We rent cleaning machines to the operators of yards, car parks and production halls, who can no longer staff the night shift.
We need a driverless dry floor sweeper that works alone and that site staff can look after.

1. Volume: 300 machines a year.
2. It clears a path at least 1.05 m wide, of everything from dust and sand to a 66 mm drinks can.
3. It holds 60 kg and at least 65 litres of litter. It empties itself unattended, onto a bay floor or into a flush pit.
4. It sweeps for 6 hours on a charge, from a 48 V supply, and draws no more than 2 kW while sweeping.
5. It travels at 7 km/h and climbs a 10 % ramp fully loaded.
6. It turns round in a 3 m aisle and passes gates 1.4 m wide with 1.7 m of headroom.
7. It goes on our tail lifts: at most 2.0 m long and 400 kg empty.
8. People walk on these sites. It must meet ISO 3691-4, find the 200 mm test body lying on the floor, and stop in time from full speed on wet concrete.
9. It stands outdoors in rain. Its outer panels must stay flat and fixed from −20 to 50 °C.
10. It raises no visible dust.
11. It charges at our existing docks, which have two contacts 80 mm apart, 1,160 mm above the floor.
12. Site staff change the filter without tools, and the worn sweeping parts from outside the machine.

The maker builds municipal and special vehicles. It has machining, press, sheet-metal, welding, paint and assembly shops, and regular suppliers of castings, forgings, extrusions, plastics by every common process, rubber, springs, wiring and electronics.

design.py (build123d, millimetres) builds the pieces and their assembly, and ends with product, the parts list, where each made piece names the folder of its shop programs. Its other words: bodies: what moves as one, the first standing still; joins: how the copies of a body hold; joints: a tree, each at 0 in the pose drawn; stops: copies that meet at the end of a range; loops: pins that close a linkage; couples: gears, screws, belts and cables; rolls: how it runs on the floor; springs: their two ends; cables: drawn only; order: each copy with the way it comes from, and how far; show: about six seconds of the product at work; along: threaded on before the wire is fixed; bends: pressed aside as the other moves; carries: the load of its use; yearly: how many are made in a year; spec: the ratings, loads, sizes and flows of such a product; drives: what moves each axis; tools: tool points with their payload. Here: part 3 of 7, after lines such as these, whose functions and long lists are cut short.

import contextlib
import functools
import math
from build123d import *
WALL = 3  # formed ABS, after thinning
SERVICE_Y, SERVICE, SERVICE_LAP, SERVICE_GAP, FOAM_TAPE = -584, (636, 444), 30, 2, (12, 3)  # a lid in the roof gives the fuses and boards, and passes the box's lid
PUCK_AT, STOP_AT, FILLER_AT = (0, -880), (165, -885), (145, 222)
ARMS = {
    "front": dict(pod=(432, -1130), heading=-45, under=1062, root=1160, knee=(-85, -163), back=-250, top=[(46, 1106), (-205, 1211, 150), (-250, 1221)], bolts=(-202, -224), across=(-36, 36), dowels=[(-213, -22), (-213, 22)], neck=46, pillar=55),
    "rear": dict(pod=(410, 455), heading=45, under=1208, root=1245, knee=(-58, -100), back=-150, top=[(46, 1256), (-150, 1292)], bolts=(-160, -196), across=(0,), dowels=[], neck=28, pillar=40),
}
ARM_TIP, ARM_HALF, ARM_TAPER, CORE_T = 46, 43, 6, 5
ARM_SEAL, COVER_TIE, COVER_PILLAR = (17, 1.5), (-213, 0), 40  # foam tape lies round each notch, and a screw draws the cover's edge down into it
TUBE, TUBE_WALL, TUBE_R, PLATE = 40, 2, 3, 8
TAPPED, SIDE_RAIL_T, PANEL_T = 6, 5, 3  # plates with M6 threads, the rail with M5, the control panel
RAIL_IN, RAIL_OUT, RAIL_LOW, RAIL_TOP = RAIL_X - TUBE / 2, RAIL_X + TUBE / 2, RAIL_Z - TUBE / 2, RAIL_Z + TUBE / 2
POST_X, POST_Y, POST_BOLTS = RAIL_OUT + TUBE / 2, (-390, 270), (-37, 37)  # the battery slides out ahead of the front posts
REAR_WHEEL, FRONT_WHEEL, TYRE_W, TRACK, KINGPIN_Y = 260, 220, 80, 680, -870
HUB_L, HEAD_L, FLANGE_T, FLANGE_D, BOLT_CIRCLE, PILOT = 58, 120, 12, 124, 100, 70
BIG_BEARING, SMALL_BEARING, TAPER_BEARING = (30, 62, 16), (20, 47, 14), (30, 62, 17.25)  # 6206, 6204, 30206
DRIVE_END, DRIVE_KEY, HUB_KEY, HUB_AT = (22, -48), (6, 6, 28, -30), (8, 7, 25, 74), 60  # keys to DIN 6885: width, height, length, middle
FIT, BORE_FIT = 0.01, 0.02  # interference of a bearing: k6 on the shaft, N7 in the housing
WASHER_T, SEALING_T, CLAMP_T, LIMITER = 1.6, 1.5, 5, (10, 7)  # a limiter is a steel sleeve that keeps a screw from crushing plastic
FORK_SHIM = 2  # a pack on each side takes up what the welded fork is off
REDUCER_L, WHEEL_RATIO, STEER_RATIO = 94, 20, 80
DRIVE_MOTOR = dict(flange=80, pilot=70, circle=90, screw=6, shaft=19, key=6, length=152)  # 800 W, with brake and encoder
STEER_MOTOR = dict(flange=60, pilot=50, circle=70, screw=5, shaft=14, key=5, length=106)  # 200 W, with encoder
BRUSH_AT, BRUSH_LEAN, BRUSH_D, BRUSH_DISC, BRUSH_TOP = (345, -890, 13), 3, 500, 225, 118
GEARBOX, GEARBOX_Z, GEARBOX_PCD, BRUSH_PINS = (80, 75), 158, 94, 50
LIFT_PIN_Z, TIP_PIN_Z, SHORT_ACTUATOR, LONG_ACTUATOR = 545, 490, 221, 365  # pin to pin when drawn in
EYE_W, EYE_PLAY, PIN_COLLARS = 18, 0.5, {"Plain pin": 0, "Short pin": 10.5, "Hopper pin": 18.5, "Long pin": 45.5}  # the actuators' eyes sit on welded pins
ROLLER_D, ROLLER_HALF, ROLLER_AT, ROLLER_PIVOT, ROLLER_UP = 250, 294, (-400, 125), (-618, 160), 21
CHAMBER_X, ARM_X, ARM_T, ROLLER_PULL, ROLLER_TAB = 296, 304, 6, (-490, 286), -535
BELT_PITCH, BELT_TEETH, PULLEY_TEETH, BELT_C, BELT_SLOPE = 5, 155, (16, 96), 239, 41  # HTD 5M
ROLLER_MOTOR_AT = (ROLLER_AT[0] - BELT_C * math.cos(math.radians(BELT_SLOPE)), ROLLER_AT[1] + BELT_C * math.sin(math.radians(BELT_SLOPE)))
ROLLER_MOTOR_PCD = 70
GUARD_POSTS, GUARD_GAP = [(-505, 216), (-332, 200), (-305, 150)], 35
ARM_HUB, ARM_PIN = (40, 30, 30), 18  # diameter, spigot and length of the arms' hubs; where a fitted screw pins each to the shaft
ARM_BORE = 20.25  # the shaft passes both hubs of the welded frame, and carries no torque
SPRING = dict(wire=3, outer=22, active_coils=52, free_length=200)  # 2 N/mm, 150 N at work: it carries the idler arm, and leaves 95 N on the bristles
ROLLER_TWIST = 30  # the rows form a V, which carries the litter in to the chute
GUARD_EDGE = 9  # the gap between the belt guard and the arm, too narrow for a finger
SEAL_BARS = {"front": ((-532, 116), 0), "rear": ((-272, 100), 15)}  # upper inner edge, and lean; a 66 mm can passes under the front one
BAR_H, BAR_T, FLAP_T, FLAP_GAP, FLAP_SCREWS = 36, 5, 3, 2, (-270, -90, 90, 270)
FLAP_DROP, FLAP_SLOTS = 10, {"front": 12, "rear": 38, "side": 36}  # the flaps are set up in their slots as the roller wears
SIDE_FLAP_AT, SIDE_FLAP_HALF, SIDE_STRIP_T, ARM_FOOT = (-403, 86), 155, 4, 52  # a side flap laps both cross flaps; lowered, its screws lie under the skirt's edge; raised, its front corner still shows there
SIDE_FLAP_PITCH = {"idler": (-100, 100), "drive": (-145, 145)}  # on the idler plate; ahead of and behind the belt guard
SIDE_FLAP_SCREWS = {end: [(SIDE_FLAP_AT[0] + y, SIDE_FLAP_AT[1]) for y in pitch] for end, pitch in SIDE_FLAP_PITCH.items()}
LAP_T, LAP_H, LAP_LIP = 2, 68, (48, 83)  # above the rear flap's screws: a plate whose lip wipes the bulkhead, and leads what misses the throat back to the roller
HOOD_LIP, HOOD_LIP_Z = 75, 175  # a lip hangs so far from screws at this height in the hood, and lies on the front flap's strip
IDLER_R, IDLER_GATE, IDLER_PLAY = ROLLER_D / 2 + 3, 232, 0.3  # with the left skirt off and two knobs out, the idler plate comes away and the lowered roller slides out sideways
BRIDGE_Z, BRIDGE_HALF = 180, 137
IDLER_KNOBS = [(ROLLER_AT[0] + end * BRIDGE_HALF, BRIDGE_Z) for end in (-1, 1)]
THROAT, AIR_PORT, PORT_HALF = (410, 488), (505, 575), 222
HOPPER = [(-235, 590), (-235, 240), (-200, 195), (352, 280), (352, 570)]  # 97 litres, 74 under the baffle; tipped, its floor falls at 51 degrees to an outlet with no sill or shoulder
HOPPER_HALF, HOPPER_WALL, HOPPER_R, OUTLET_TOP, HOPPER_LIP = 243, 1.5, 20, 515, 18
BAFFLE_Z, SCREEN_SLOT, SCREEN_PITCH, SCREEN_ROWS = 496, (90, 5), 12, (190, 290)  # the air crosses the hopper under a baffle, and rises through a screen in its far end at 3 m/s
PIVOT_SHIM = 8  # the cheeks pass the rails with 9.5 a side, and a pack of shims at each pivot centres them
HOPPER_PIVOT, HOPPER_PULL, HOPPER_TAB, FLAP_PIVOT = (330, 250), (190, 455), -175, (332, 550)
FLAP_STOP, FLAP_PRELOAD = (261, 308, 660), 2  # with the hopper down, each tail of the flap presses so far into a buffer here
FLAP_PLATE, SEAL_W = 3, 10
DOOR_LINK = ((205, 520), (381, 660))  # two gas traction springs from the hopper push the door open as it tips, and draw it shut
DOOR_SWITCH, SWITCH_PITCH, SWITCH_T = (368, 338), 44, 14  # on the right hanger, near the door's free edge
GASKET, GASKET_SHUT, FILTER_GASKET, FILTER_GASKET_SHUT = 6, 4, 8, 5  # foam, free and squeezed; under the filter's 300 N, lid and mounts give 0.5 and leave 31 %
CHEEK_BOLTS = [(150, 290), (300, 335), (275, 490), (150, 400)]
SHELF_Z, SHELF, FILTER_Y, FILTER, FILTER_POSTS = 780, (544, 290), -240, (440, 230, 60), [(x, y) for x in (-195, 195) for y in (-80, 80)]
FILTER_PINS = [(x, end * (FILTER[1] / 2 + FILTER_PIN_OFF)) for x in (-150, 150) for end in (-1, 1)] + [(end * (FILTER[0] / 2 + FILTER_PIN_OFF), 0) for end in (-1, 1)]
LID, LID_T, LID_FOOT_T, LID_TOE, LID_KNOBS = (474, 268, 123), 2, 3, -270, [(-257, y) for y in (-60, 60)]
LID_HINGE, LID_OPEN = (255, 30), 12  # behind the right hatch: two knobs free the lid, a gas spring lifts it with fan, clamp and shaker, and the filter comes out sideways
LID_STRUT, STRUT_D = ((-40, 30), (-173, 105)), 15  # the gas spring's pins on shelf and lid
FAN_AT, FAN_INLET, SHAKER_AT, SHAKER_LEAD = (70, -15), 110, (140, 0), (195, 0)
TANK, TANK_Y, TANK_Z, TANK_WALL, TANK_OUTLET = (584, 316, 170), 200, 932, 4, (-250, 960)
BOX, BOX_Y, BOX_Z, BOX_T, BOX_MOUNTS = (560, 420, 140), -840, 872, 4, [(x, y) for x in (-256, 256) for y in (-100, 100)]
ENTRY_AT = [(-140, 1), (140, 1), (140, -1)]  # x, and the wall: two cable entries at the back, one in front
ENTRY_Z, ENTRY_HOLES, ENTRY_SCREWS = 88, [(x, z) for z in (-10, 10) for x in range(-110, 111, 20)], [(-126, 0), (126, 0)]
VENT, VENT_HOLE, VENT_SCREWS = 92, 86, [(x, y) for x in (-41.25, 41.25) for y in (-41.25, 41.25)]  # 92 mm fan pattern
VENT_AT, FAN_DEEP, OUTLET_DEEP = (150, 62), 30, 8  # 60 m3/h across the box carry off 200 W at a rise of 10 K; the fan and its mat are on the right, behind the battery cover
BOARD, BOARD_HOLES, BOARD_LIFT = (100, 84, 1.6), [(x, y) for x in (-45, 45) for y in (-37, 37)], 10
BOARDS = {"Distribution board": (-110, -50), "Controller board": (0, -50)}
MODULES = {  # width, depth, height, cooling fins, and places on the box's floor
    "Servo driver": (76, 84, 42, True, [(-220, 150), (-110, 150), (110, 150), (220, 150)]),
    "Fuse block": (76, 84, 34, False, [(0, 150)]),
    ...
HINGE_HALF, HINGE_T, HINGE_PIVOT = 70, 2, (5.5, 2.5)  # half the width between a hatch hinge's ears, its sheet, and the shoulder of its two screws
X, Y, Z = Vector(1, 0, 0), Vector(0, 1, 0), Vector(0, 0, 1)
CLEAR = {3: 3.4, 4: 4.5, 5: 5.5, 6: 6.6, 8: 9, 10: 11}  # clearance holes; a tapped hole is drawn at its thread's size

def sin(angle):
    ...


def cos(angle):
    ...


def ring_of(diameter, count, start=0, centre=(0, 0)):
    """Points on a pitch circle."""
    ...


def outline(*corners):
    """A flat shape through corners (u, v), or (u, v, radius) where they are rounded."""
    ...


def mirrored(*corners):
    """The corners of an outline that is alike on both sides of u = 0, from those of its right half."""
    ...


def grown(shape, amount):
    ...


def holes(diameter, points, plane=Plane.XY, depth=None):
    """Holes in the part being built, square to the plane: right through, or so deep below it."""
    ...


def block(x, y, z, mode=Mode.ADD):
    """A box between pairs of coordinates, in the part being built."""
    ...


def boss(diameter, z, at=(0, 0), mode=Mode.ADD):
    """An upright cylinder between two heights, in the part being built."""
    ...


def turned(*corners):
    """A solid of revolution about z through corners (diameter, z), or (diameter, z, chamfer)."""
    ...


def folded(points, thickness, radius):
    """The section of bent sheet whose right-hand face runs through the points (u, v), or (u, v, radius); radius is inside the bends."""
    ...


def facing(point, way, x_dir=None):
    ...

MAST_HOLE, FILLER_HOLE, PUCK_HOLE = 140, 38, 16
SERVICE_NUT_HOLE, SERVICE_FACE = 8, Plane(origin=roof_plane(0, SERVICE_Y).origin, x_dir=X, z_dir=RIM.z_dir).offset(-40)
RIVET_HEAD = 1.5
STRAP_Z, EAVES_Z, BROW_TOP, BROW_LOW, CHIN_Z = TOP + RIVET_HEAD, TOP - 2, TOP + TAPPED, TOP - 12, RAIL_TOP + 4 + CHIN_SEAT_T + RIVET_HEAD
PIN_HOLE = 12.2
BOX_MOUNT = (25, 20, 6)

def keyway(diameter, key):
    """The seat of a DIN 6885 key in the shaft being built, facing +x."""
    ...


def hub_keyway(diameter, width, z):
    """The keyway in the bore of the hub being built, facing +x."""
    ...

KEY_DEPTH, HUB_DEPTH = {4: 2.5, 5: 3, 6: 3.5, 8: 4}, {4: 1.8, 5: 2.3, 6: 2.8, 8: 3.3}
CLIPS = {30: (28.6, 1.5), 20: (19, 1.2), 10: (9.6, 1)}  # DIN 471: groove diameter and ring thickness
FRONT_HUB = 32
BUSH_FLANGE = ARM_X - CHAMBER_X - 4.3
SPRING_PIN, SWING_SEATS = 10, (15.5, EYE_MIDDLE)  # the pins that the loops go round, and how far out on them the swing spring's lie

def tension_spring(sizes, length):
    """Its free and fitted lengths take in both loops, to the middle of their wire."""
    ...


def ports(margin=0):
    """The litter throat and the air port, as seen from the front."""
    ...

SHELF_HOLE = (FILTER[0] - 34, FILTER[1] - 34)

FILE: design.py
def make_filter_shelf():
    with BuildPart() as shelf:
        with BuildSketch():
            RectangleRounded(*SHELF, 4)
            with Locations((LID_STRUT[0][0], -SHELF[1] / 2)):  # an ear for the gas spring's lug
                RectangleRounded(44, 26, 4)
            RectangleRounded(*SHELF_HOLE, 10, mode=Mode.SUBTRACT)
        extrude(amount=-TAPPED)
        holes(6, LID_KNOBS)
        holes(5.98, FILTER_PINS)
    return shelf.part


def make_lid_lug():
    with BuildPart() as lug:
        extrude(Plane.XZ * outline(*mirrored((14, -LID_HINGE[1]), (14, 14, 12))), amount=PLATE / 2, both=True)
        holes(12, [(0, 0)], Plane.XZ)
    return lug.part


def seal_bar_place(end):
    """Its z runs up the bar, its y toward the roller, and its origin is the upper inner edge."""
    (y, z), lean = SEAL_BARS[end]
    return Pos(0, y, z) * Rot(-lean, 0, 0) * Rot(0, 0, 0 if end == "front" else 180)


def bearing_holes(end):
    """For a roller bearing's housing and the side flap, in the plate being built."""
    holes(41, [ROLLER_AT], Plane.YZ)
    holes(CLEAR[6], ring_of(60, 3, 90, ROLLER_AT), Plane.YZ)
    holes(5, SIDE_FLAP_SCREWS[end], Plane.YZ)


def idler_window(inset):
    with BuildSketch() as window:
        with Locations(ROLLER_AT):
            Circle(IDLER_R - inset)
            Rectangle(IDLER_GATE - 2 * inset, IDLER_R, align=(Align.CENTER, Align.MAX))
    return window.sketch


def roller_arm(drive):
    (y, z), (my, mz), top = ROLLER_PIVOT, ROLLER_MOTOR_AT, 272 if drive else 280
    crest = [(-545, mz + 58, 40), (my - 62, mz + 58, 50), (my - 62, z + 50)] if drive else [(-508, 304, 20), (y - 24, z + 24, 20)]
    edge = outline((y - 24, z - 24, 20), (-552, ARM_FOOT, 10), (-266, ARM_FOOT, 10), (-248, 70, 10), (-248, top, 40), (-474, top, 8), (-474, 304, 15), *crest)
    with BuildPart() as arm:
        extrude(Plane.YZ * edge, amount=ARM_T / 2, both=True)
        holes(ARM_HUB[1] + 0.2, [ROLLER_PIVOT], Plane.YZ)
        holes(PIN_HOLE, [ROLLER_PULL], Plane.YZ)
        if drive:
            bearing_holes("drive")
            with BuildSketch(Plane.YZ):  # slots to tension the belt
                with Locations(Pos(*ROLLER_MOTOR_AT) * Rot(0, 0, -BELT_SLOPE)):
                    SlotCenterToCenter(6, 40.4)
                    with Locations(*ring_of(ROLLER_MOTOR_PCD, 4, 45)):
                        SlotCenterToCenter(6, CLEAR[6])
            extrude(amount=ARM_T, both=True, mode=Mode.SUBTRACT)
            holes(6, GUARD_POSTS, Plane.YZ)
        else:
            extrude(Plane.YZ * idler_window(0), amount=ARM_T, both=True, mode=Mode.SUBTRACT)
            holes(6, IDLER_KNOBS, Plane.YZ)
    return arm.part


def make_drive_arm():
    return roller_arm(True)


def make_idler_arm():
    return roller_arm(False)


def make_idler_plate():
    """It fills the idler arm's window, which centres it."""
    with BuildPart() as plate:
        extrude(Plane.YZ * idler_window(IDLER_PLAY), amount=ARM_T / 2, both=True)
        split(bisect_by=Plane.XY.offset(ARM_FOOT))
        bearing_holes("idler")
    return plate.part


def make_idler_bridge():
    with BuildPart() as bridge:
        with BuildSketch(Plane.YZ):
            with Locations((ROLLER_AT[0], BRIDGE_Z)):
                RectangleRounded(2 * (BRIDGE_HALF + 14), 32, 8)
        extrude(amount=ARM_T / 2, both=True)
        holes(CLEAR[6], IDLER_KNOBS, Plane.YZ)
    return bridge.part


def make_pivot_shaft():
    half = ARM_X + ARM_HUB[2]
    with BuildPart() as shaft:
        boss(20, (-half, half))
        holes(8, [(0, end * (ARM_X + ARM_PIN)) for end in (1, -1)], Plane.XZ)
    return shaft.part


def make_arm_hub():
    """z runs out from the arm's inner face."""
    diameter, spigot, length = ARM_HUB
    with BuildPart() as hub:
        add(turned((ARM_BORE, 0, 0.8), (spigot, 0, 0.5), (spigot, ARM_T), (diameter, ARM_T), (diameter, length, 1), (ARM_BORE, length, 0.5)))
        holes(8, [(0, ARM_PIN)], Plane.XZ)
    return hub.part


ROLL = Pos(0, *ROLLER_PIVOT) * Rot(ROLLER_UP, 0, 0) * Pos(0, -ROLLER_PIVOT[0], -ROLLER_PIVOT[1])
SPRING_L = ((ROLL * Pos(0, *ROLLER_PULL)).position - Vector(0, ROLLER_TAB, LIFT_PIN_Z)).length + SPRING_PIN + SPRING["wire"]


def make_balance_spring():
    """A tension spring that is hooked over two pins."""
    return tension_spring(SPRING, SPRING_L)


def make_pivot_bush():
    return turned((20.2, -10), (25.05, -10, 0.8), (25.05, 0), (36, 0), (36, BUSH_FLANGE, 0.4), (20.2, BUSH_FLANGE, 0.5))


def make_roller_housing():
    """z runs in from the arm."""
    bore, width = SMALL_BEARING[1] - BORE_FIT, SMALL_BEARING[2]
    with BuildPart() as housing:
        add(turned((bore, 0, 0.6), (72, 0, 0.5), (72, ROLLER_HUB[1] - 0.5, 1), (41, ROLLER_HUB[1] - 0.5, 0.5), (41, width), (bore, width)))
        holes(6, ring_of(60, 3, 90))
    return housing.part


ROLLER_HUB, ROLLER_KEY, LUG_SLOT = (80, 25, 53), (6, 6, 20, -22), (12.4, 10)


def roller_hub(end):
    seat, (groove, clip), (diameter, near, far) = SMALL_BEARING[0] + FIT, CLIPS[20], ROLLER_HUB
    with BuildPart() as hub:
        add(turned((0, end), (seat, end, 1), (seat, -clip - 0.1), (groove, -clip - 0.1), (groove, 0), (seat, 0), (seat, SMALL_BEARING[2]), (26, SMALL_BEARING[2], 0.3), (26, near), (diameter, near, 0.5), (diameter, far, 2), (0, far)))
        with BuildSketch(Plane.XY.offset(near)):  # for the lugs in the roller's core
            with PolarLocations(diameter / 2, 2, 90):
                SlotOverall(2 * LUG_SLOT[1], LUG_SLOT[0])
        extrude(amount=far - near, mode=Mode.SUBTRACT)
        if end < ROLLER_KEY[3]:
            keyway(20, ROLLER_KEY)
    return hub.part


def make_drive_hub():
    return roller_hub(-36)


def make_idler_hub():
    return roller_hub(-5)


def guard_form(depth):
    """A tub that opens toward the drive arm's face at x = 0."""
    edge = outline((-590, 319, 15), (-619, 280, 15), (-464, 29, 60), (-286, 51, 70), (-286, 224, 40), (-400, 224, 30))
    with BuildPart() as form:
        extrude(Plane.YZ.offset(10) * grown(edge, 1 - depth), amount=10 + GUARD_GAP + WALL - depth, dir=-X, taper=3)
        fillet(form.faces().sort_by(Axis.X)[0].edges(), 7 - depth)
    return form.part


def make_belt_guard():
    with BuildPart() as guard:
        add(guard_form(0))
        add(guard_form(WALL), mode=Mode.SUBTRACT)
        split(bisect_by=Plane.YZ.offset(-GUARD_EDGE), keep=Keep.BOTTOM)
        holes(CLEAR[6], GUARD_POSTS, Plane.YZ)
    return guard.part


def make_seal_bar():
    with BuildPart() as bar:
        block((-ARM_X, ARM_X), (-BAR_T, 0), (-BAR_H, 0))
        holes(5, [(x, -FLAP_DROP) for x in FLAP_SCREWS], Plane.XZ)
    return bar.part


def strip(half, above, below, thickness, screws, slot=0):
    with BuildPart() as part:
        with BuildSketch():
            add(outline(*mirrored((half, -below, 3), (half, above, 3))))
            with Locations(*[(x, -slot / 2) for x in screws]):
                if slot:
                    SlotCenterToCenter(slot, CLEAR[5], rotation=90, mode=Mode.SUBTRACT)
                else:
                    Circle(CLEAR[5] / 2, mode=Mode.SUBTRACT)
        extrude(amount=thickness)
    return part.part


def flap_reach(end):
    """From a flap's screws down to the floor, less its gap."""
    (_, z), lean = SEAL_BARS[end]
    return round((z - FLAP_GAP - 3) / cos(lean)) - FLAP_DROP


def cross_flap(end):
    """Its ears reach under the arms to the side flaps, and fold in as it is set up."""
    reach, ear = flap_reach(end), ARM_FOOT - 10
    with BuildPart() as flap:
        add(strip(ARM_X - 1, FLAP_DROP, reach, FLAP_T, FLAP_SCREWS, FLAP_SLOTS[end]))
        slab(2 * (ARM_X + ARM_T) - 1, ear, 3, (0, FLAP_T), (0, ear / 2 - reach))
    return flap.part


def make_front_flap():
    """It reaches the floor, and its fingers fold inward over coarse litter."""
    reach = flap_reach("front")
    with BuildPart() as flap:
        add(cross_flap("front"))
        with BuildSketch():
            with Locations((0, -reach)):
                with GridLocations(2 * ROLLER_HALF / 6, 0, 5, 1):
                    SlotOverall(2 * (reach - BAR_H + FLAP_DROP), 3, rotation=90)
        extrude(amount=FLAP_T, mode=Mode.SUBTRACT)
    return flap.part


def make_rear_flap():
    return cross_flap("rear")


def make_lap_plate():
    return strip(ROLLER_HALF, LAP_H, BAR_H - FLAP_DROP, LAP_T, FLAP_SCREWS)


def make_lap_lip():
    with BuildPart() as lip:
        slab(2 * ROLLER_HALF, LAP_LIP[1] - LAP_LIP[0], 3, (0, FLAP_T), (0, sum(LAP_LIP) / 2))
    return lip.part


def make_hood_lip():
    """Its notches clear the front flap's screws."""
    with BuildPart() as lip:
        add(strip(ROLLER_HALF, FLAP_DROP, HOOD_LIP, FLAP_T, FLAP_SCREWS))
        for x in FLAP_SCREWS:
            slab(12, 32, 5, (0, FLAP_T), (x, -HOOD_LIP), Mode.SUBTRACT)
    return lip.part


def make_long_strip():
    return strip(ROLLER_HALF - 8, 9, 9, 2, FLAP_SCREWS)


SIDE_FLAP_HOLES = SIDE_FLAP_PITCH["idler"] + SIDE_FLAP_PITCH["drive"]


def make_side_flap():
    """Its notch clears the bearing's screws when it is set up."""
    with BuildPart() as flap:
        add(strip(SIDE_FLAP_HALF, FLAP_DROP, SIDE_FLAP_AT[1] - FLAP_GAP - 3, FLAP_T, SIDE_FLAP_HOLES, FLAP_SLOTS["side"]))
        slab(100, 44, 10, (0, FLAP_T), (0, 0), Mode.SUBTRACT)
    return flap.part


def make_short_strip():
    return strip(SIDE_FLAP_HALF, 9, 9, SIDE_STRIP_T, SIDE_FLAP_HOLES)


# ---------------------------------------------------------------- hopper, filter and tank
HOPPER_IN, CHEEK_OUT = HOPPER_HALF - HOPPER_WALL, HOPPER_HALF + RIVET_HEAD + PLATE
HOPPER_REAR, LIP_FOOT = HOPPER[3][0], HOPPER[3][1] - HOPPER_LIP


def floor_z(y):
    (front, low), (rear, high) = HOPPER[2:4]
    return low + (high - low) * (y - front) / (rear - front)


def make_hopper_floor():
    """Its rear edge is turned down, as a land for the flap's seal."""
    (y, z), lip = HOPPER[0], HOPPER_REAR - HOPPER_WALL
    with BuildPart() as floor:
        extrude(Plane.YZ * folded([(y, z - HOPPER_WALL - 0.1), *HOPPER[1:3], (lip, floor_z(lip), 2), (lip, LIP_FOOT)], HOPPER_WALL, HOPPER_R - HOPPER_WALL), amount=HOPPER_IN, both=True)
        extrude(Plane.XZ.offset(-y) * ports(2), amount=10, both=True, mode=Mode.SUBTRACT)
    return floor.part


def make_hopper_back():
    with BuildPart() as back:
        extrude(Plane.YZ * folded([(HOPPER_REAR, OUTLET_TOP), HOPPER[4], HOPPER[0]], HOPPER_WALL, HOPPER_R - HOPPER_WALL), amount=HOPPER_IN, both=True)
    return back.part


def make_hopper_baffle():
    """It is also the tray for what the shaker drops, which slides out with the litter."""
    with BuildPart() as baffle:
        with BuildSketch(Plane.XY.offset(BAFFLE_Z)):
            add(outline(*mirrored((HOPPER_IN, HOPPER[0][0] + HOPPER_WALL), (HOPPER_IN, HOPPER_REAR - 3))))
            with Locations(*[(0, y) for y in SCREEN_ROWS]):
                with GridLocations(SCREEN_PITCH, 0, int(2 * HOPPER_IN / SCREEN_PITCH) - 2, 1):
                    SlotOverall(*SCREEN_SLOT, rotation=90, mode=Mode.SUBTRACT)
        extrude(amount=HOPPER_WALL)
    return baffle.part


def make_hopper_side():
    toe = HOPPER_REAR - 10
    with BuildPart() as side:
        edge = outline(HOPPER[0], *[(*corner, HOPPER_R) for corner in HOPPER[1:3]], (toe, floor_z(toe), 2), (toe, LIP_FOOT, 2), (HOPPER_REAR, LIP_FOOT), (*HOPPER[4], HOPPER_R))
        extrude(Plane.YZ * edge, amount=HOPPER_WALL / 2, both=True)
        holes(9, [*CHEEK_BOLTS, FLAP_PIVOT], Plane.YZ)
    return side.part


def make_hopper_cheek():
    (y, z), (fy, fz), (ly, lz) = HOPPER_PIVOT, FLAP_PIVOT, DOOR_LINK[0]
    with BuildPart() as cheek:
        extrude(Plane.YZ * outline((y + 17, z - 20, 15), (fy + 15, fz + 16, 14), (fy - 20, fz + 16, 14), (ly - 14, lz + 18, 16), (130, 405, 20), (130, 268, 20)), amount=PLATE / 2, both=True)
        extrude(Plane.YZ * outline((178, 305, 15), (278, 290, 15), (278, 462, 15), (178, 415, 15)), amount=PLATE, both=True, mode=Mode.SUBTRACT)
        holes(8, [HOPPER_PIVOT, FLAP_PIVOT], Plane.YZ)
        holes(CLEAR[6], CHEEK_BOLTS, Plane.YZ)
        holes(PIN_HOLE, [HOPPER_PULL, DOOR_LINK[0]], Plane.YZ)
    return cheek.part


SWITCH_SCREWS = [(DOOR_SWITCH[0], DOOR_SWITCH[1] + end * SWITCH_PITCH / 2) for end in (-1, 1)]


def make_hopper_hanger():
    (y, z), rear = HOPPER_PIVOT, DOOR_SWITCH[0] + 10
    with BuildPart() as hanger:
        extrude(Plane.YZ * outline((y - 80, RAIL_LOW), (y - 17, z - 18, 15), (y + 17, z - 18, 15), (rear, z + 50, 20), (rear, RAIL_LOW)), amount=PLATE / 2, both=True)
        holes(12, [HOPPER_PIVOT], Plane.YZ)
        holes(4, SWITCH_SCREWS, Plane.YZ)
    return hanger.part


def make_mouth_seal():
    with BuildPart() as seal:
        extrude(Plane.XZ * outline(*mirrored((PORT_HALF + 16, THROAT[0] - 16, 12), (PORT_HALF + 16, AIR_PORT[1] + 13, 12))), amount=12, dir=Y)
        extrude(Plane.XZ * ports(2), amount=20, both=True, mode=Mode.SUBTRACT)
    return seal.part


def make_outlet_seal():
    """It bears on the lip, on the back, and on the edges of the sides."""
    edge = lambda margin: outline(*mirrored((HOPPER_IN - 4.5 + margin, LIP_FOOT + 2 + SEAL_W - margin, 4), (HOPPER_IN - 4.5 + margin, OUTLET_TOP + 2 + margin, 4)))
    with BuildPart() as seal:
        extrude(Plane.XZ * edge(SEAL_W), amount=GASKET, dir=Y)
        extrude(Plane.XZ * edge(0), amount=20, both=True, mode=Mode.SUBTRACT)
    return seal.part


FLAP_FACE = HOPPER[-1][0] + GASKET_SHUT


def make_hopper_flap():
    """A pan with stiffened edges; its deep side flanges run on up as arms and tails, so that the buffers bend them edgewise."""
    (y, z), t, (_, stop, tail) = FLAP_PIVOT, FLAP_PLATE, FLAP_STOP
    back, half, wide, top, toe = FLAP_FACE + t, CHEEK_OUT + 0.5 + t, HOPPER_IN - 14, OUTLET_TOP + 18, stop - FLAP_PRELOAD
    root = back - 2 * t
    flange = outline((root, LIP_FOOT), (root - 14, LIP_FOOT, 3), (y - 20, z - 110, 50), (y - 20, z + 30, 50), (toe, tail - 16, 20), (toe, tail + 15, 4), (toe + 20, tail + 15, 6), (root, z + 10, 20))
    with BuildPart() as flap:
        extrude(Plane.XY.offset(LIP_FOOT) * folded([(half, root - 4), (half, back), (-half, back), (-half, root - 4)], t, t), amount=top - LIP_FOOT, dir=Z)
        for x in (-half, half - t):
            extrude(Plane.YZ.offset(x) * flange, amount=t, dir=X)
        extrude(Plane.YZ * folded([(back - 22, LIP_FOOT - 10), (back, LIP_FOOT - 10), (back, LIP_FOOT + 5)], t, t), amount=wide, both=True)
        extrude(Plane.YZ * folded([(FLAP_FACE + 22, top + 10), (FLAP_FACE, top + 10), (FLAP_FACE, top - 5)], t, t), amount=wide, both=True)
        holes(10.3, [FLAP_PIVOT], Plane.YZ)
    return flap.part


def make_filter_clamp():
    """It hangs in the lid on rubber mounts and presses the filter onto its foam, so that the shaker moves the two and not the frame."""
    with BuildPart() as clamp:
        with BuildSketch():
            RectangleRounded(*FILTER[:2], 12)
            with Locations(*[(x, y) for x in (-135, -42, 51) for y in (-50, 50)]):
                RectangleRounded(82, 90, 20, mode=Mode.SUBTRACT)
            with Locations((SHAKER_AT[0], -64), (SHAKER_AT[0], 64)):
                RectangleRounded(72, 62, 15, mode=Mode.SUBTRACT)
        extrude(amount=CLAMP_T)
        holes(6, FILTER_POSTS)
        holes(5, [(SHAKER_AT[0] + x, SHAKER_AT[1]) for x in (-40, 40)])
    return clamp.part


FAN_SCREWS = [(x, y) for x in (-100, 100) for y in (-92, 92)]


LID_TOP = GASKET_SHUT + LID[2]


def make_filter_lid():
    """A steel hood over the shelf at z = 0; its edges bite into the foam, and its sides run on as ears for the hinge."""
    (x, z), end, half, low = LID_HINGE, LID[0] / 2 + 3, LID[1] / 2, GASKET_SHUT
    edge = outline((LID_TOE, low), (end, low), (x + 14, z - 12, 8), (x + 14, z + 12, 8), (end, z + 40, 10), (end, LID_TOP + 5), (-end, LID_TOP + 5), (-end, 45, 10), (LID_TOE, 14, 4))
    with BuildPart() as lid:
        extrude(Plane.YZ * folded(mirrored((half, low), (half, LID_TOP)), LID_T, LID_T), amount=300, both=True)
        extrude(Plane.XZ * edge, amount=200, both=True, mode=Mode.INTERSECT)
        holes(FAN_INLET, [FAN_AT])
        holes(12, [SHAKER_LEAD])
        holes(CLEAR[5], [(FAN_AT[0] + u, FAN_AT[1] + v) for u, v in FAN_SCREWS])
        holes(CLEAR[6], FILTER_POSTS)
        holes(8.2, [LID_HINGE], Plane.XZ)
        holes(PIN_HOLE, [LID_STRUT[1]], Plane.XZ.offset(half + 1), LID_T + 2)
    return lid.part


def lid_end_outline():
    return Plane.YZ * outline(*mirrored((LID[1] / 2 - LID_T, GASKET_SHUT), (LID[1] / 2 - LID_T, LID_TOP - LID_T, LID_T)))


def make_lid_end():
    with BuildPart() as end:
        extrude(Pos(LID[0] / 2, 0, 0) * lid_end_outline(), amount=LID_T, dir=-X)
    return end.part


def make_lid_foot():
    wall, t = LID_FOOT_T - LID[0] / 2, LID_FOOT_T
    with BuildPart() as foot:
        extrude(Plane.XZ * folded([(LID_TOE, GASKET_SHUT), (wall, GASKET_SHUT), (wall, LID_TOP)], t, t), amount=LID[1] / 2, both=True)
        extrude(lid_end_outline(), amount=300, dir=-X, mode=Mode.INTERSECT)
        holes(CLEAR[6], LID_KNOBS)
    return foot.part


def make_filter_gasket():
    with BuildPart() as gasket:
        with BuildSketch():
            RectangleRounded(*FILTER[:2], 6)
            RectangleRounded(FILTER[0] - 2 * SEAL_W, FILTER[1] - 2 * SEAL_W, 6, mode=Mode.SUBTRACT)
        extrude(amount=FILTER_GASKET)
    return gasket.part

def make_lid_gasket():
    """It holds the two spacers that the knobs draw the lid's foot down to."""
    far = LID[0] / 2 + 3
    with BuildPart() as gasket:
        with BuildSketch():
            with Locations(((far + LID_TOE) / 2, 0)):
                RectangleRounded(far - LID_TOE, LID[1] + 4, 3)
            RectangleRounded(LID[0] - 14, LID[1] - 16, 4, mode=Mode.SUBTRACT)
        extrude(amount=GASKET)
        holes(LIMITER[0] - 0.2, LID_KNOBS)
    return gasket.part


def tank_form(depth):
    with BuildPart() as form:
        with Locations((0, 0, TANK[2] / 2)):
            Box(*[size - 2 * depth for size in TANK])
        fillet(form.edges(), 18 - depth)
        with Locations(*[Pos(x, 0, z) * Rot(90, 0, 0) for x in (-90, 90) for z in (-24, TANK[2] + 24)]):  # beads, 6 deep, stiffen it
            Cylinder(30 + depth, TANK[1], mode=Mode.SUBTRACT)
    return form.part


def make_tank():
    with BuildPart() as tank:
        add(tank_form(0))
        add(tank_form(TANK_WALL), mode=Mode.SUBTRACT)
        holes(FILLER_HOLE, [(FILLER_AT[0], FILLER_AT[1] - TANK_Y)], Plane.XY.offset(TANK[2]), 8)
        holes(16, [(TANK_OUTLET[0], TANK_OUTLET[1] - TANK_Z)], Plane.XZ.offset(TANK[1] / 2), 8)
    return tank.part


def make_tank_strap():
    top, half = TANK_Z + TANK[2], TANK[0] / 2 + 2
    with BuildPart() as strap:
        extrude(Plane.XZ * folded([(-POST_X - 14, STRAP_Z), (-half, STRAP_Z), (-half, top), (half, top), (half, STRAP_Z), (POST_X + 14, STRAP_Z)], 2, 2), amount=15, both=True)
        holes(CLEAR[6], [(-POST_X, 0), (POST_X, 0)])
    return strap.part


# ---------------------------------------------------------------- electronics box
def module_screws(name):
    width, *_, places = MODULES[name]
    return [(x + side * (width / 2 + 6), y) for x, y in places for side in (-1, 1)]


LID_PINS, LID_SCREW = [(x, BOX[2] - 9) for x in (-200, 200)], (185, BOX[2] - 16)  # the lid hooks over pins in front; two knurled screws under the roof's opening hold it
BOX_LID_TOP, BOX_LID_PLAY = BOX[2] + GASKET_SHUT + 2, 6


def make_box():
    """Floor, front and back; its sides are welded on all round."""
    y, high = BOX[1] / 2, BOX[2]
    with BuildPart() as box:
        extrude(Plane.YZ * folded([(-y, high), (-y, 0), (y, 0), (y, high)], BOX_T, BOX_T), amount=BOX[0] / 2 - BOX_T, both=True)
        for cx, end in ENTRY_AT:
            with BuildSketch(Plane((cx, end * y, ENTRY_Z), X, Y * end)):
                RectangleRounded(238, 40, 6)
                with Locations(*ENTRY_SCREWS):
                    Circle(CLEAR[4] / 2)
            extrude(amount=-BOX_T, mode=Mode.SUBTRACT)
        holes(3, [point for name in MODULES for point in module_screws(name)])
        holes(3, [(bx + hx, by + hy) for bx, by in BOARDS.values() for hx, hy in BOARD_HOLES])
        holes(CLEAR[6], BOX_MOUNTS)
        holes(3.98, LID_PINS, Plane.XZ.offset(y + 1), BOX_T + 2)
    return box.part


def box_side(side):
    y, z = -side * VENT_AT[0], VENT_AT[1]
    with BuildPart() as wall:
        extrude(Plane.YZ * outline(*mirrored((BOX[1] / 2, 0, 2 * BOX_T), (BOX[1] / 2, BOX[2]))), amount=BOX_T / 2, both=True)
        holes(VENT_HOLE, [(y, z)], Plane.YZ)
        holes(4, [LID_SCREW] + [(y + u, z + v) for u, v in VENT_SCREWS if side < 0], Plane.YZ)
    return wall.part


def make_left_box_side():
    return box_side(1)


def make_right_box_side():
    return box_side(-1)


def make_box_lid():
    """It has no opening, and a drip flange on every side."""
    x, y, high = BOX[0] / 2 + 2, BOX[1] / 2 + BOX_LID_PLAY + 2, BOX_LID_TOP
    with BuildPart() as lid:
        extrude(Plane.XZ * folded(mirrored((x, high - 34), (x, high)), 2, 2), amount=y - 5, both=True)
        extrude(Plane.YZ * folded(mirrored((y, high - 22), (y, high)), 2, 2), amount=x - 5, both=True)
        holes(CLEAR[4], LID_PINS, Plane.XZ.offset(y + 1), 4)
        holes(CLEAR[4], [LID_SCREW], Plane.YZ)
    return lid.part


def make_box_gasket():
    with BuildPart() as gasket:
        with BuildSketch():
            RectangleRounded(BOX[0] - 4, BOX[1] + 4, 3)
            RectangleRounded(BOX[0] - 26, BOX[1] - 22, 6, mode=Mode.SUBTRACT)
        extrude(amount=GASKET)
    return gasket.part


def bare_board():
    with BuildPart() as board:
        with BuildSketch():
            RectangleRounded(*BOARD[:2], 3)
        extrude(amount=BOARD[2])
        holes(3.2, BOARD_HOLES)
    return board.part


def make_distribution_board():
    return bare_board()


def make_controller_board():
    return bare_board()


# ---------------------------------------------------------------- standard parts
KEYS = {3: 2.5, 4: 3, 5: 4, 6: 5, 8: 6, 10: 8}
FLATS = {3: 5.5, 4: 7, 5: 8, 6: 10, 8: 13, 10: 16, 16: 19, 22: 26}


def hexagon(flats, z, mode=Mode.ADD):
    """An upright hexagon between two heights, in the part being built."""
    with BuildSketch(Plane.XY.offset(z[0])) as section:
        RegularPolygon(flats / 2, 6, major_radius=False)
    extrude(section.sketch, amount=z[1] - z[0], mode=mode)


def slab(width, depth, radius, z, at=(0, 0), mode=Mode.ADD):
    """An upright box with round corners between two heights, in the part being built."""
    with BuildSketch(Plane.XY.offset(z[0])) as section:
        with Locations(at):
            RectangleRounded(width, depth, radius)
    extrude(section.sketch, amount=z[1] - z[0], mode=mode)


def socket_screw(d, length, head, key):
    """head: the corners (diameter, z) of its outline, from the shank to the top."""
    top = head[-1][1]
    with BuildPart() as screw:
        add(turned((0, -length), (d, -length, d / 10), *head, (0, top)))
        hexagon(key, (top - d / 3, top), Mode.SUBTRACT)
    return screw.part


def make_cap_screw(d, length):  # ISO 4762
    head = {3: 5.5, 4: 7, 5: 8.5, 6: 10, 8: 13, 10: 16}[d]
    return socket_screw(d, length, [(d, 0), (head, 0), (head, d, d / 10)], KEYS[d])


def make_button_screw(d, length):  # ISO 7380
    head = {4: 7.6, 5: 9.5, 6: 10.5}[d]
    return socket_screw(d, length, [(d, 0), (head, 0), (head, 0.08 * d), (0.85 * head, 0.3 * d), (0.5 * head, 0.55 * d)], KEYS[d] - 1)


def make_countersunk_screw(d, length):  # ISO 10642
    return socket_screw(d, length, [(d, -0.62 * d), (2.24 * d, 0)], KEYS[d] - 1)


def make_set_screw(d, length):  # ISO 4026
    return socket_screw(d, length, [(d, 0)], d / 2)


def make_hex_bolt(d, length):  # ISO 4017
    with BuildPart() as bolt:
        add(turned((0, -length), (d, -length, 0.6), (d, 0), (0, 0)))
        hexagon(FLATS[d], (0, {8: 5.3, 10: 6.4}[d]))
    return bolt.part


def make_shoulder_screw(length):  # ISO 7379, 10 mm shoulder on M8
    with BuildPart() as screw:
        add(turned((0, -13), (8, -13, 0.75), (8, -2.8), (6.25, -2.8), (6.25, 0), (10, 0, 0.3), (10, length), (16, length), (16, length + 7, 0.6), (0, length + 7)))
        hexagon(5, (length + 3, length + 7), Mode.SUBTRACT)
    return screw.part


def make_hinge_screw():  # DIN 923
    shoulder, length = HINGE_PIVOT
    with BuildPart() as screw:
        add(turned((0, -5), (4, -5, 0.4), (4, 0), (shoulder, 0), (shoulder, length), (8.5, length), (8.5, length + 2.4, 0.4), (0, length + 2.4)))
        block((-5, 5), (-0.5, 0.5), (length + 1.2, length + 3), Mode.SUBTRACT)
    return screw.part


def make_thumb_screw():
    return turned((0, -30), (8, -30, 0.6), (8, 0), (16, 0), (16, 12), (30, 12, 0.6), (30, 18, 0.6), (0, 18))


def make_knurled_screw():  # DIN 464, M4 x 8
    return turned((0, -8), (4, -8, 0.4), (4, 0), (8, 0), (8, 6), (16, 6, 0.4), (16, 9.5, 0.4), (0, 9.5))


def make_star_knob():  # DIN 6336, 32 with an M6 x 12 stud
    with BuildPart() as knob:
        add(turned((0, -12), (6, -12, 0.6), (6, 0), (12, 0), (12, 10), (32, 10), (32, 21, 2), (0, 21)))
        holes(10, ring_of(36, 7))
    return knob.part


def nut(d, height):
    with BuildPart() as part:
        hexagon(FLATS[d], (0, height))
        holes(d, [(0, 0)])
    return part.part


def make_lock_nut(d):  # ISO 10511
    return nut(d, {4: 5, 5: 6.2, 6: 7, 8: 9.2, 10: 11.4}[d])


def make_nut(d):  # ISO 4032
    return nut(d, 0.85 * d)


def make_thin_nut(d):  # ISO 4035
    return nut(d, d / 2)


def make_panel_nut():
    return nut(22, 2.5)


def make_antenna_nut():
    return nut(16, 2.8)


def ring(bore, diameter, thickness):
    return turned((bore, 0), (diameter, 0), (diameter, thickness), (bore, thickness))


def make_axle_washer():
    return ring(10.5, 40, 4)


def make_wide_washer():  # ISO 7093
    return ring(6.4, 18, WASHER_T)


def make_large_washer():  # ISO 7093
    return ring(8.4, 24, 2)


def make_fork_shim():
    return ring(10.5, 30, FORK_SHIM)


def make_pivot_shim():
    return ring(10.2, 20, PIVOT_SHIM)


def make_limiter():
    return ring(6.4, *LIMITER)


def make_lid_spacer():
    return ring(6.4, LIMITER[0], GASKET_SHUT)


def make_rivet_nut():
    return turned((6, -14), (8.9, -14, 0.4), (8.9, 0), (13, 0), (13, RIVET_HEAD), (7.2, RIVET_HEAD), (7.2, -7.5), (6, -7.5))


def make_sealing_washer():
    return turned((5.2, 0), (12, 0), (12, SEALING_T), (5.2, SEALING_T))


def make_service_nut():
    body = SERVICE_NUT_HOLE - 0.1
    return turned((5, -10), (body, -10, 0.4), (body, 0), (12, 0), (12, SERVICE_GAP - 0.1), (5, SERVICE_GAP - 0.1))


def pillar(d, length, stud, deep=0):
    """A hexagon standoff with a stud below and a tapped hole above."""
    with BuildPart() as part:
        hexagon(FLATS[d], (0, length))
        boss(d, (-stud, 0))
        holes(d, [(0, 0)], Plane.XY.offset(length), deep or 2 * d)
    return part.part


def make_board_pillar():
    return pillar(3, BOARD_LIFT, 6)


def make_guard_pillar():
    return pillar(6, GUARD_GAP, 6)


FILTER_PILLAR = LID_TOP - LID_T - BOX_MOUNT[1] - (FILTER_GASKET_SHUT + FILTER[2] + CLAMP_T)


def make_filter_pillar():
    return pillar(6, FILTER_PILLAR, CLAMP_T, 22)


def make_front_pillar():
    return pillar(4, ARMS["front"]["pillar"], 10)


def make_rear_pillar():
    return pillar(4, ARMS["rear"]["pillar"], 10)


def make_cover_pillar():
    return pillar(5, COVER_PILLAR, CORE_T - 0.5)


def make_dowel(d, length):  # ISO 2338
    return turned((0, 0), (d, 0, d / 10), (d, length, d / 10), (0, length))


def parallel_key(width, height, length, middle):  # DIN 6885 A
    with BuildPart() as key:
        with BuildSketch():
            SlotOverall(length, width)
        extrude(amount=height)
        chamfer(key.faces().sort_by(Axis.Z)[0].edges() + key.faces().sort_by(Axis.Z)[-1].edges(), 0.3)
    return key.part


def key_seat(diameter, key):
    """Where a key lies in a shaft of this diameter, facing +x."""
    return facing((diameter / 2 - KEY_DEPTH[key[0]], 0, key[3]), X, Z)


def key_on(diameter, key):
    return key_seat(diameter, key) * parallel_key(*key)


def make_drive_key():
    return parallel_key(*DRIVE_KEY)


def make_hub_key():
    return parallel_key(*HUB_KEY)


def make_roller_key():
    return parallel_key(*ROLLER_KEY)


def make_fitted_screw():  # ISO 7379, 8 mm shoulder on M6
    length = ARM_HUB[0]
    with BuildPart() as screw:
        add(turned((0, -11), (6, -11, 0.6), (6, -2.5), (4.6, -2.5), (4.6, 0), (7.97, 0, 0.3), (7.97, length), (13, length), (13, length + 5.5, 0.5), (0, length + 5.5)))
        hexagon(4, (length + 2.2, length + 5.5), Mode.SUBTRACT)
    return screw.part


def circlip(shaft, width, lug, wide, gap, hole):  # DIN 471
    groove, thickness = CLIPS[shaft]
    inner, across = groove / 2, (gap + wide) / 2
    down = math.sqrt((inner + lug - hole) ** 2 - across**2)
    with BuildPart() as clip:
        with BuildSketch() as flat:
            with Locations((0, 0.2 * width)):
                Circle(inner + 0.8 * width)
            with Locations((-across, -0.6 * inner), (across, -0.6 * inner)):
                Rectangle(wide, inner + lug, align=(Align.CENTER, Align.MAX))
            Circle(inner + lug, mode=Mode.INTERSECT)
            Circle(inner, mode=Mode.SUBTRACT)
            Rectangle(gap, inner + 2 * lug, align=(Align.CENTER, Align.MAX), mode=Mode.SUBTRACT)
            fillet(flat.vertices(), 0.15 * width)
            with Locations((-across, -down), (across, -down)):
                Circle(hole / 2, mode=Mode.SUBTRACT)
        extrude(amount=thickness)
    return clip.part


def make_axle_circlip():
    return circlip(30, 3.5, 5, 4, 4.2, 2)


def make_roller_circlip():
    return circlip(20, 2.6, 4, 4, 3.6, 2)


def make_pin_circlip():
    return circlip(10, 1.8, 3.3, 3, 2.4, 1.5)


def make_flanged_bush():
    return turned((10.05, -8), (12.04, -8), (12.04, 0), (18, 0), (18, 1), (10.05, 1))


def make_slot_bush():
    end = EYE_W / 2
    return turned((10.05, -end), (12, -end), (12, end - 1), (20, end - 1), (20, end), (10.05, end))


def make_hub_bearing_inner_ring():
    bore, _, width = BIG_BEARING
    return turned((bore, 0, 0.6), (40.3, 0), (40.3, width), (bore, width, 0.6))


def make_hub_bearing_outer_ring():
    _, outside, width = BIG_BEARING
    return turned((40.4, 0), (outside, 0, 0.6), (outside, width, 0.6), (40.4, width))


def make_small_bearing_inner_ring():
    return ring(SMALL_BEARING[0], 28.6, SMALL_BEARING[2])


def make_small_bearing_outer_ring():
    return ring(28.7, *SMALL_BEARING[1:])


def make_taper_bearing_outer_ring():
    return turned((49.5, 0), (TAPER_BEARING[1], 0, 0.6), (TAPER_BEARING[1], 14), (56.4, 14))


def make_taper_bearing_inner_ring():
    bore, _, width = TAPER_BEARING
    return turned((bore, width - 16), (50, width - 16), (56.3, 14), (45, 15), (45, width), (bore, width, 0.6))


def make_shaft_seal():
    return turned((43, 0), (62, 0, 0.7), (62, 7, 0.7), (56, 7), (56, 2), (44, 2), (44.5, 6.6), (43, 6.6), (40, 5), (43, 2))


def make_bearing_nut():  # KM6
    with BuildPart() as part:
        add(turned((30, 0), (45, 0), (45, 7, 2), (30, 7)))
        with PolarLocations(22.5, 4):
            Box(4, 5, 20, mode=Mode.SUBTRACT)
    return part.part


def buffer(diameter, height, d, stud):
    return turned((d, 0), (diameter, 0), (diameter, height), (d, height), (d, height + stud), (0, height + stud), (0, d + 1), (d, d + 1))


def make_bumper_buffer():
    return buffer(40, 40, 8, 23)


def make_flap_buffer():
    diameter, height, d = BOX_MOUNT
    return turned((0, 0), (diameter, 0, 2), (diameter, height), (d, height), (d, height + 18), (0, height + 18))


def make_box_buffer():
    return buffer(*BOX_MOUNT, 18)


DOOR_STOP = 13.3


def make_door_buffer():
    inner = TUBE - 2 * TUBE_WALL
    with BuildPart() as plug:
        slab(inner, inner, 1, (-15, 0))
        slab(TUBE, TUBE, TUBE_R, (0, 5))
        slab(24, 24, 6, (5, DOOR_STOP))
    return plug.part


def hinge_leaf(side, low, high):
    with BuildPart() as leaf:
        slab(21.7, 60, 3, (0, 7), (side * 19.15, 0))
        block((0, side * 12), (low, high), (0, 7))
        with Locations(Pos(0, (low + high) / 2, 8) * Rot(90, 0, 0)):
            Cylinder(8, high - low)
        with Locations((side * 18, -18, 7), (side * 18, 18, 7)):
            CounterSinkHole(3.2, 6.72, counter_sink_angle=90)
    return leaf.part


def make_hinge_fixed_leaf():
    with BuildPart() as leaf:
        add(hinge_leaf(-1, -30, 7.2))
        with Locations(Pos(0, 0, 8) * Rot(90, 0, 0)):
            Cylinder(4, 59)
    return leaf.part


def make_hinge_moving_leaf():
    with BuildPart() as leaf:
        add(hinge_leaf(1, 7.4, 30))
        holes(8.04, [(0, 8)], Plane.XZ)
    return leaf.part


# ---------------------------------------------------------------- wheels, brushes and belt
def tyre(diameter, seat, blocks):
    """A solid tyre that is pressed onto its rim."""
    half, bore = TYRE_W / 2, seat - 0.08
    with BuildPart() as part:
        add(turned((bore, -half + 4), (seat + 16, -half), (diameter, -half, 10), (diameter, half, 10), (seat + 16, half), (bore, half - 4)))
        for side in (1, -1):
            with Locations((0, 0, side * 26)):
                with PolarLocations(diameter / 2, blocks, 90 / blocks * (2 + side)):
                    Box(14, 10, 36, mode=Mode.SUBTRACT)
    return part.part


REAR_SEAT, FRONT_SEAT, RIM_FACE = 176, 150, 14


def make_rear_tyre():
    return tyre(REAR_WHEEL, REAR_SEAT, 18)


def make_front_tyre():
    return tyre(FRONT_WHEEL, FRONT_SEAT, 14)


def make_rear_rim():
    half, barrel = TYRE_W / 2 - 4, REAR_SEAT - 6
    with BuildPart() as rim:
        add(turned((barrel, -half), (REAR_SEAT, -half), (REAR_SEAT, half), (barrel, half), (barrel, RIM_FACE + 5), (50.3, RIM_FACE + 5), (50.3, RIM_FACE), (barrel, RIM_FACE)))
        holes(CLEAR[10], ring_of(BOLT_CIRCLE, 4, 45))
        holes(22, ring_of(142, 8, 22.5))
    return rim.part


def make_front_rim():
    half, seat = TYRE_W / 2 - 4, FRONT_HUB - SMALL_BEARING[2]
    bore = SMALL_BEARING[1] - BORE_FIT
    side = [(41, seat), (bore, seat), (bore, FRONT_HUB), (62, FRONT_HUB), (66, 5), (FRONT_SEAT - 14, 5), (FRONT_SEAT - 10, half), (FRONT_SEAT, half)]
    return turned(*side, *[(d, -z) for d, z in reversed(side)])


BRUSH_BACK, BRUSH_TUFTS, BRUSH_DISH = 12, 80, (80, 205, 5)  # the back is sunk between its hub and its rim
BRUSH_ROWS = [(108, BRUSH_D / 2, 20), (101, BRUSH_D / 2 - 10, 0), (92, BRUSH_D / 2 - 48, 0)]  # radius at root and tip, and the tip's height


def make_side_brush():
    under, (hub, rim, deep) = BRUSH_TOP - BRUSH_BACK, BRUSH_DISH
    with BuildPart() as brush:
        add(turned((9, under), (BRUSH_DISC, under, 1), (BRUSH_DISC, BRUSH_TOP, 3), (rim, BRUSH_TOP), (rim - 4, BRUSH_TOP - deep), (hub + 4, BRUSH_TOP - deep), (hub, BRUSH_TOP), (9, BRUSH_TOP)))
        holes(6.3, ring_of(BRUSH_PINS, 2, 90))
        tufts = []
        for row, (root, tip, z) in enumerate(BRUSH_ROWS):
            with BuildPart(mode=Mode.PRIVATE) as tuft:
                extrude(Plane.XZ * outline((root - 4, under + 1), (tip - 4, z), (tip, z + 2), (root, under + 1)), amount=1.6, both=True)
            tufts += [Rot(0, 0, (k + row / 3) * 360 / BRUSH_TUFTS) * tuft.part for k in range(BRUSH_TUFTS)]
        add(tufts)
    return brush.part


def make_roller_brush():
    core, seat = 100, ROLLER_HUB[2]
    end = [(72, ARM_X - seat - 0.5), (80.4, ARM_X - seat - 0.5), (80.4, ROLLER_HALF, 1), (core, ROLLER_HALF)]
    with BuildPart() as roller:
        add(turned(*end, *[(d, -z, *c) for d, z, *c in reversed(end)]))
        row = outline((core / 2 - 2, -2.5), (ROLLER_D / 2 - 0.2, -6), (ROLLER_D / 2 - 0.2, 6), (core / 2 - 2, 2.5)).face()
        half = Solid.extrude_linear_with_rotation(row, (0, 0, 0), Z * (ROLLER_HALF - 2), ROLLER_TWIST)
        with PolarLocations(0, 10):
            add(half.fuse(half.mirror(Plane.XY)))
        for y in (1, -1):  # the driving lugs
            for z in (1, -1):
                block((-6, 6), (y * 37, y * 42), (z * (ARM_X - seat - 5), z * (ARM_X - ROLLER_HUB[1])))
    return roller.part


PULLEY_R = [teeth * BELT_PITCH / (2 * math.pi) for teeth in PULLEY_TEETH]
BELT_LEAN = math.degrees(math.asin((PULLEY_R[1] - PULLEY_R[0]) / BELT_C))
BELT_RUN, BELT_W, BELT_LAND, BELT_BACK = BELT_C * cos(BELT_LEAN), 15, 0.6, 1.2


def belt_point(s, h):
    """The point s along the belt from the top of the small pulley, and h outside its pitch line."""
    small, big = PULLEY_R
    wrap = big * math.radians(180 + 2 * BELT_LEAN)
    if s < BELT_RUN + wrap:
        angle = 90 + BELT_LEAN - math.degrees(max(s - BELT_RUN, 0) / big)
        return Vector(BELT_C + (big + h) * cos(angle), (big + h) * sin(angle)) - Vector(cos(BELT_LEAN), sin(BELT_LEAN)) * max(BELT_RUN - s, 0)
    s -= 2 * BELT_RUN + wrap
    angle = -90 - BELT_LEAN - math.degrees(max(s, 0) / small)
    return Vector((small + h) * cos(angle), (small + h) * sin(angle)) + Vector(cos(BELT_LEAN), -sin(BELT_LEAN)) * max(-s, 0)


PULLEY_TURN = [90 + BELT_LEAN + math.degrees(s / r) for s, r in zip((0, BELT_RUN - 20 * BELT_PITCH), PULLEY_R)]  # where a tooth of the belt lies on each


def make_timing_belt():
    tooth = [(-1.5, -BELT_LAND + 0.1), (-0.8, -2.4), (0.8, -2.4), (1.5, -BELT_LAND + 0.1)]
    inside = [belt_point((k * BELT_PITCH + s) % (BELT_TEETH * BELT_PITCH), h) for k in range(BELT_TEETH) for s, h in tooth]
    with BuildPart() as belt:
        with BuildSketch():
            with BuildLine():
                ends = [(c - (r + BELT_BACK) * sin(BELT_LEAN), (r + BELT_BACK) * cos(BELT_LEAN)) for c, r in zip((0, BELT_C), PULLEY_R)]
                Line(*ends)
                ThreePointArc(ends[1], (BELT_C + PULLEY_R[1] + BELT_BACK, 0), (ends[1][0], -ends[1][1]))
                Line(*[(x, -y) for x, y in ends])
                ThreePointArc(ends[0], (-PULLEY_R[0] - BELT_BACK, 0), (ends[0][0], -ends[0][1]))
            make_face()
            Polygon(*reversed(inside), align=None, mode=Mode.SUBTRACT)
        extrude(amount=BELT_W / 2, both=True)
    return belt.part


PULLEY_L, PULLEY_HUB = 28, 8


def pulley(which, bore, key, hub, screw):
    """HTD 5M: the hub stands on z = 0, and its set screw lies along +y."""
    tip = PULLEY_R[which] - BELT_LAND
    with BuildPart() as part:
        with BuildSketch(Plane.XY.offset(PULLEY_HUB)):
            Circle(tip)
            with PolarLocations(tip, PULLEY_TEETH[which]):
                Polygon((0.4, 1.9), (-2.1, 1.1), (-2.1, -1.1), (0.4, -1.9), align=None, mode=Mode.SUBTRACT)
        extrude(amount=PULLEY_L - PULLEY_HUB)
        for z in (PULLEY_HUB, PULLEY_L - 1.5):
            boss(round(2 * tip + 5), (z, z + 1.5))
        boss(hub, (0, PULLEY_HUB))
        if which:
            holes(36, ring_of(98, 6))
        holes(bore, [(0, 0)])
        hub_keyway(bore, key, (-1, PULLEY_L + 1))
        holes(screw, [(0, PULLEY_HUB / 2)], Plane.XZ, hub)
    return part.part


def make_motor_pulley():
    return pulley(0, 12, 4, 22, 4)


def make_roller_pulley():
    return pulley(1, 20 + 2 * FIT, 6, 40, 5)


# ---------------------------------------------------------------- motors, reducers and actuators; z runs out of the mounting face
def reducer_housing(motor):
    with BuildPart() as housing:
        slab(94, 94, 10, (-22, 0))
        boss(90, (-REDUCER_L + 22, -22))
        slab(motor["flange"] + 4, motor["flange"] + 4, 6, (-REDUCER_L, -REDUCER_L + 22))
        for diameter, z in ((PILOT, (-4.2, 0)), (45.2, (-50, 0)), (70.2, (-50, -24)), (30.2, (-REDUCER_L, 0)), (40.2, (-80, -66)), (motor["pilot"], (-REDUCER_L, -REDUCER_L + 4))):
            boss(diameter, z, mode=Mode.SUBTRACT)
        holes(10, ring_of(BOLT_CIRCLE, 4, 45), depth=20)
        holes(motor["screw"], ring_of(motor["circle"], 4, 45), Plane.XY.offset(16 - REDUCER_L), 16)
    return housing.part


def reducer_output():
    with BuildPart() as output:
        add(turned((DRIVE_END[0], -4.5, 0.5), (45, -4.5), (45, -24.1), (70, -24.1), (70, -49.9), (0, -49.9), (0, -42), (DRIVE_END[0], -42)))
        hub_keyway(DRIVE_END[0], DRIVE_KEY[0], (-42, 0))
    return output.part


def reducer_input(motor):
    face, bore = 4.2 - REDUCER_L, motor["shaft"]
    with BuildPart() as sun:
        add(turned((bore, face, 0.5), (30, face), (30, -79.9), (40, -79.9), (40, -66.1), (30, -66.1), (30, -50.1), (0, -50.1), (0, face + 33), (bore, face + 33)))
        hub_keyway(bore, motor["key"], (face, face + 33))
    return sun.part


def rotor_room(shaft):
    boss(shaft + 6.2, (-60, 3), mode=Mode.SUBTRACT)
    boss(shaft + 22.2, (-60, -14), mode=Mode.SUBTRACT)


def servo_case(motor, sections):
    """sections: where the stator and, if there is one, the brake end; the encoder ends at the motor's length."""
    size, length = motor["flange"], motor["length"]
    with BuildPart() as case:
        slab(size, size, 5, (-8, 0))
        boss(motor["pilot"] - 0.04, (0, 3))
        with BuildSketch(Plane.XY.offset(-8)):
            RectangleRounded(size, size, 4)
            with PolarLocations(motor["circle"] / 2 + 4, 4, 45):
                Circle(motor["screw"] + 5, mode=Mode.SUBTRACT)
        extrude(amount=sections[0] - 8, dir=-Z)
        for k, (start, end) in enumerate(zip(sections, sections[1:] + [length])):
            boss(size - 6 - 14 * k, (-end, -start))
        holes(CLEAR[motor["screw"]], ring_of(motor["circle"], 4, 45))
        rotor_room(motor["shaft"])
        block((size / 2 - 1, size / 2 + 12), (-20, 20), (-sections[0], 24 - sections[0]))  # sockets
    return case.part


def motor_shaft(diameter, key, length):
    with BuildPart() as shaft:
        add(turned((0, -59.9), (diameter + 22, -59.9), (diameter + 22, -14.1), (diameter + 6, -14.1), (diameter + 6, 3), (diameter - 0.02, 3), (diameter - 0.02, length, 0.5), (0, length)))
        add(key_on(diameter, (key, key, 20, length - 13)))
    return shaft.part


def make_wheel_reducer_housing():
    return reducer_housing(DRIVE_MOTOR)


def make_wheel_reducer_output():
    return reducer_output()


def make_wheel_reducer_input():
    return reducer_input(DRIVE_MOTOR)


def make_wheel_motor():
    with BuildPart() as motor:
        add(servo_case(DRIVE_MOTOR, [100, 132]))
        block((-150, -30), (-3, 3), (-122, -110))  # the brake's hand release points to the tail
        slab(30, 12, 4, (-123, -109), (-150, 0))
    return motor.part


def make_wheel_motor_shaft():
    return motor_shaft(DRIVE_MOTOR["shaft"], DRIVE_MOTOR["key"], 35)


def make_steering_reducer_housing():
    return reducer_housing(STEER_MOTOR)


def make_steering_reducer_output():
    return reducer_output()


def make_steering_reducer_input():
    return reducer_input(STEER_MOTOR)


def make_steering_motor():
    return servo_case(STEER_MOTOR, [82])


def make_steering_motor_shaft():
    return motor_shaft(STEER_MOTOR["shaft"], STEER_MOTOR["key"], 30)
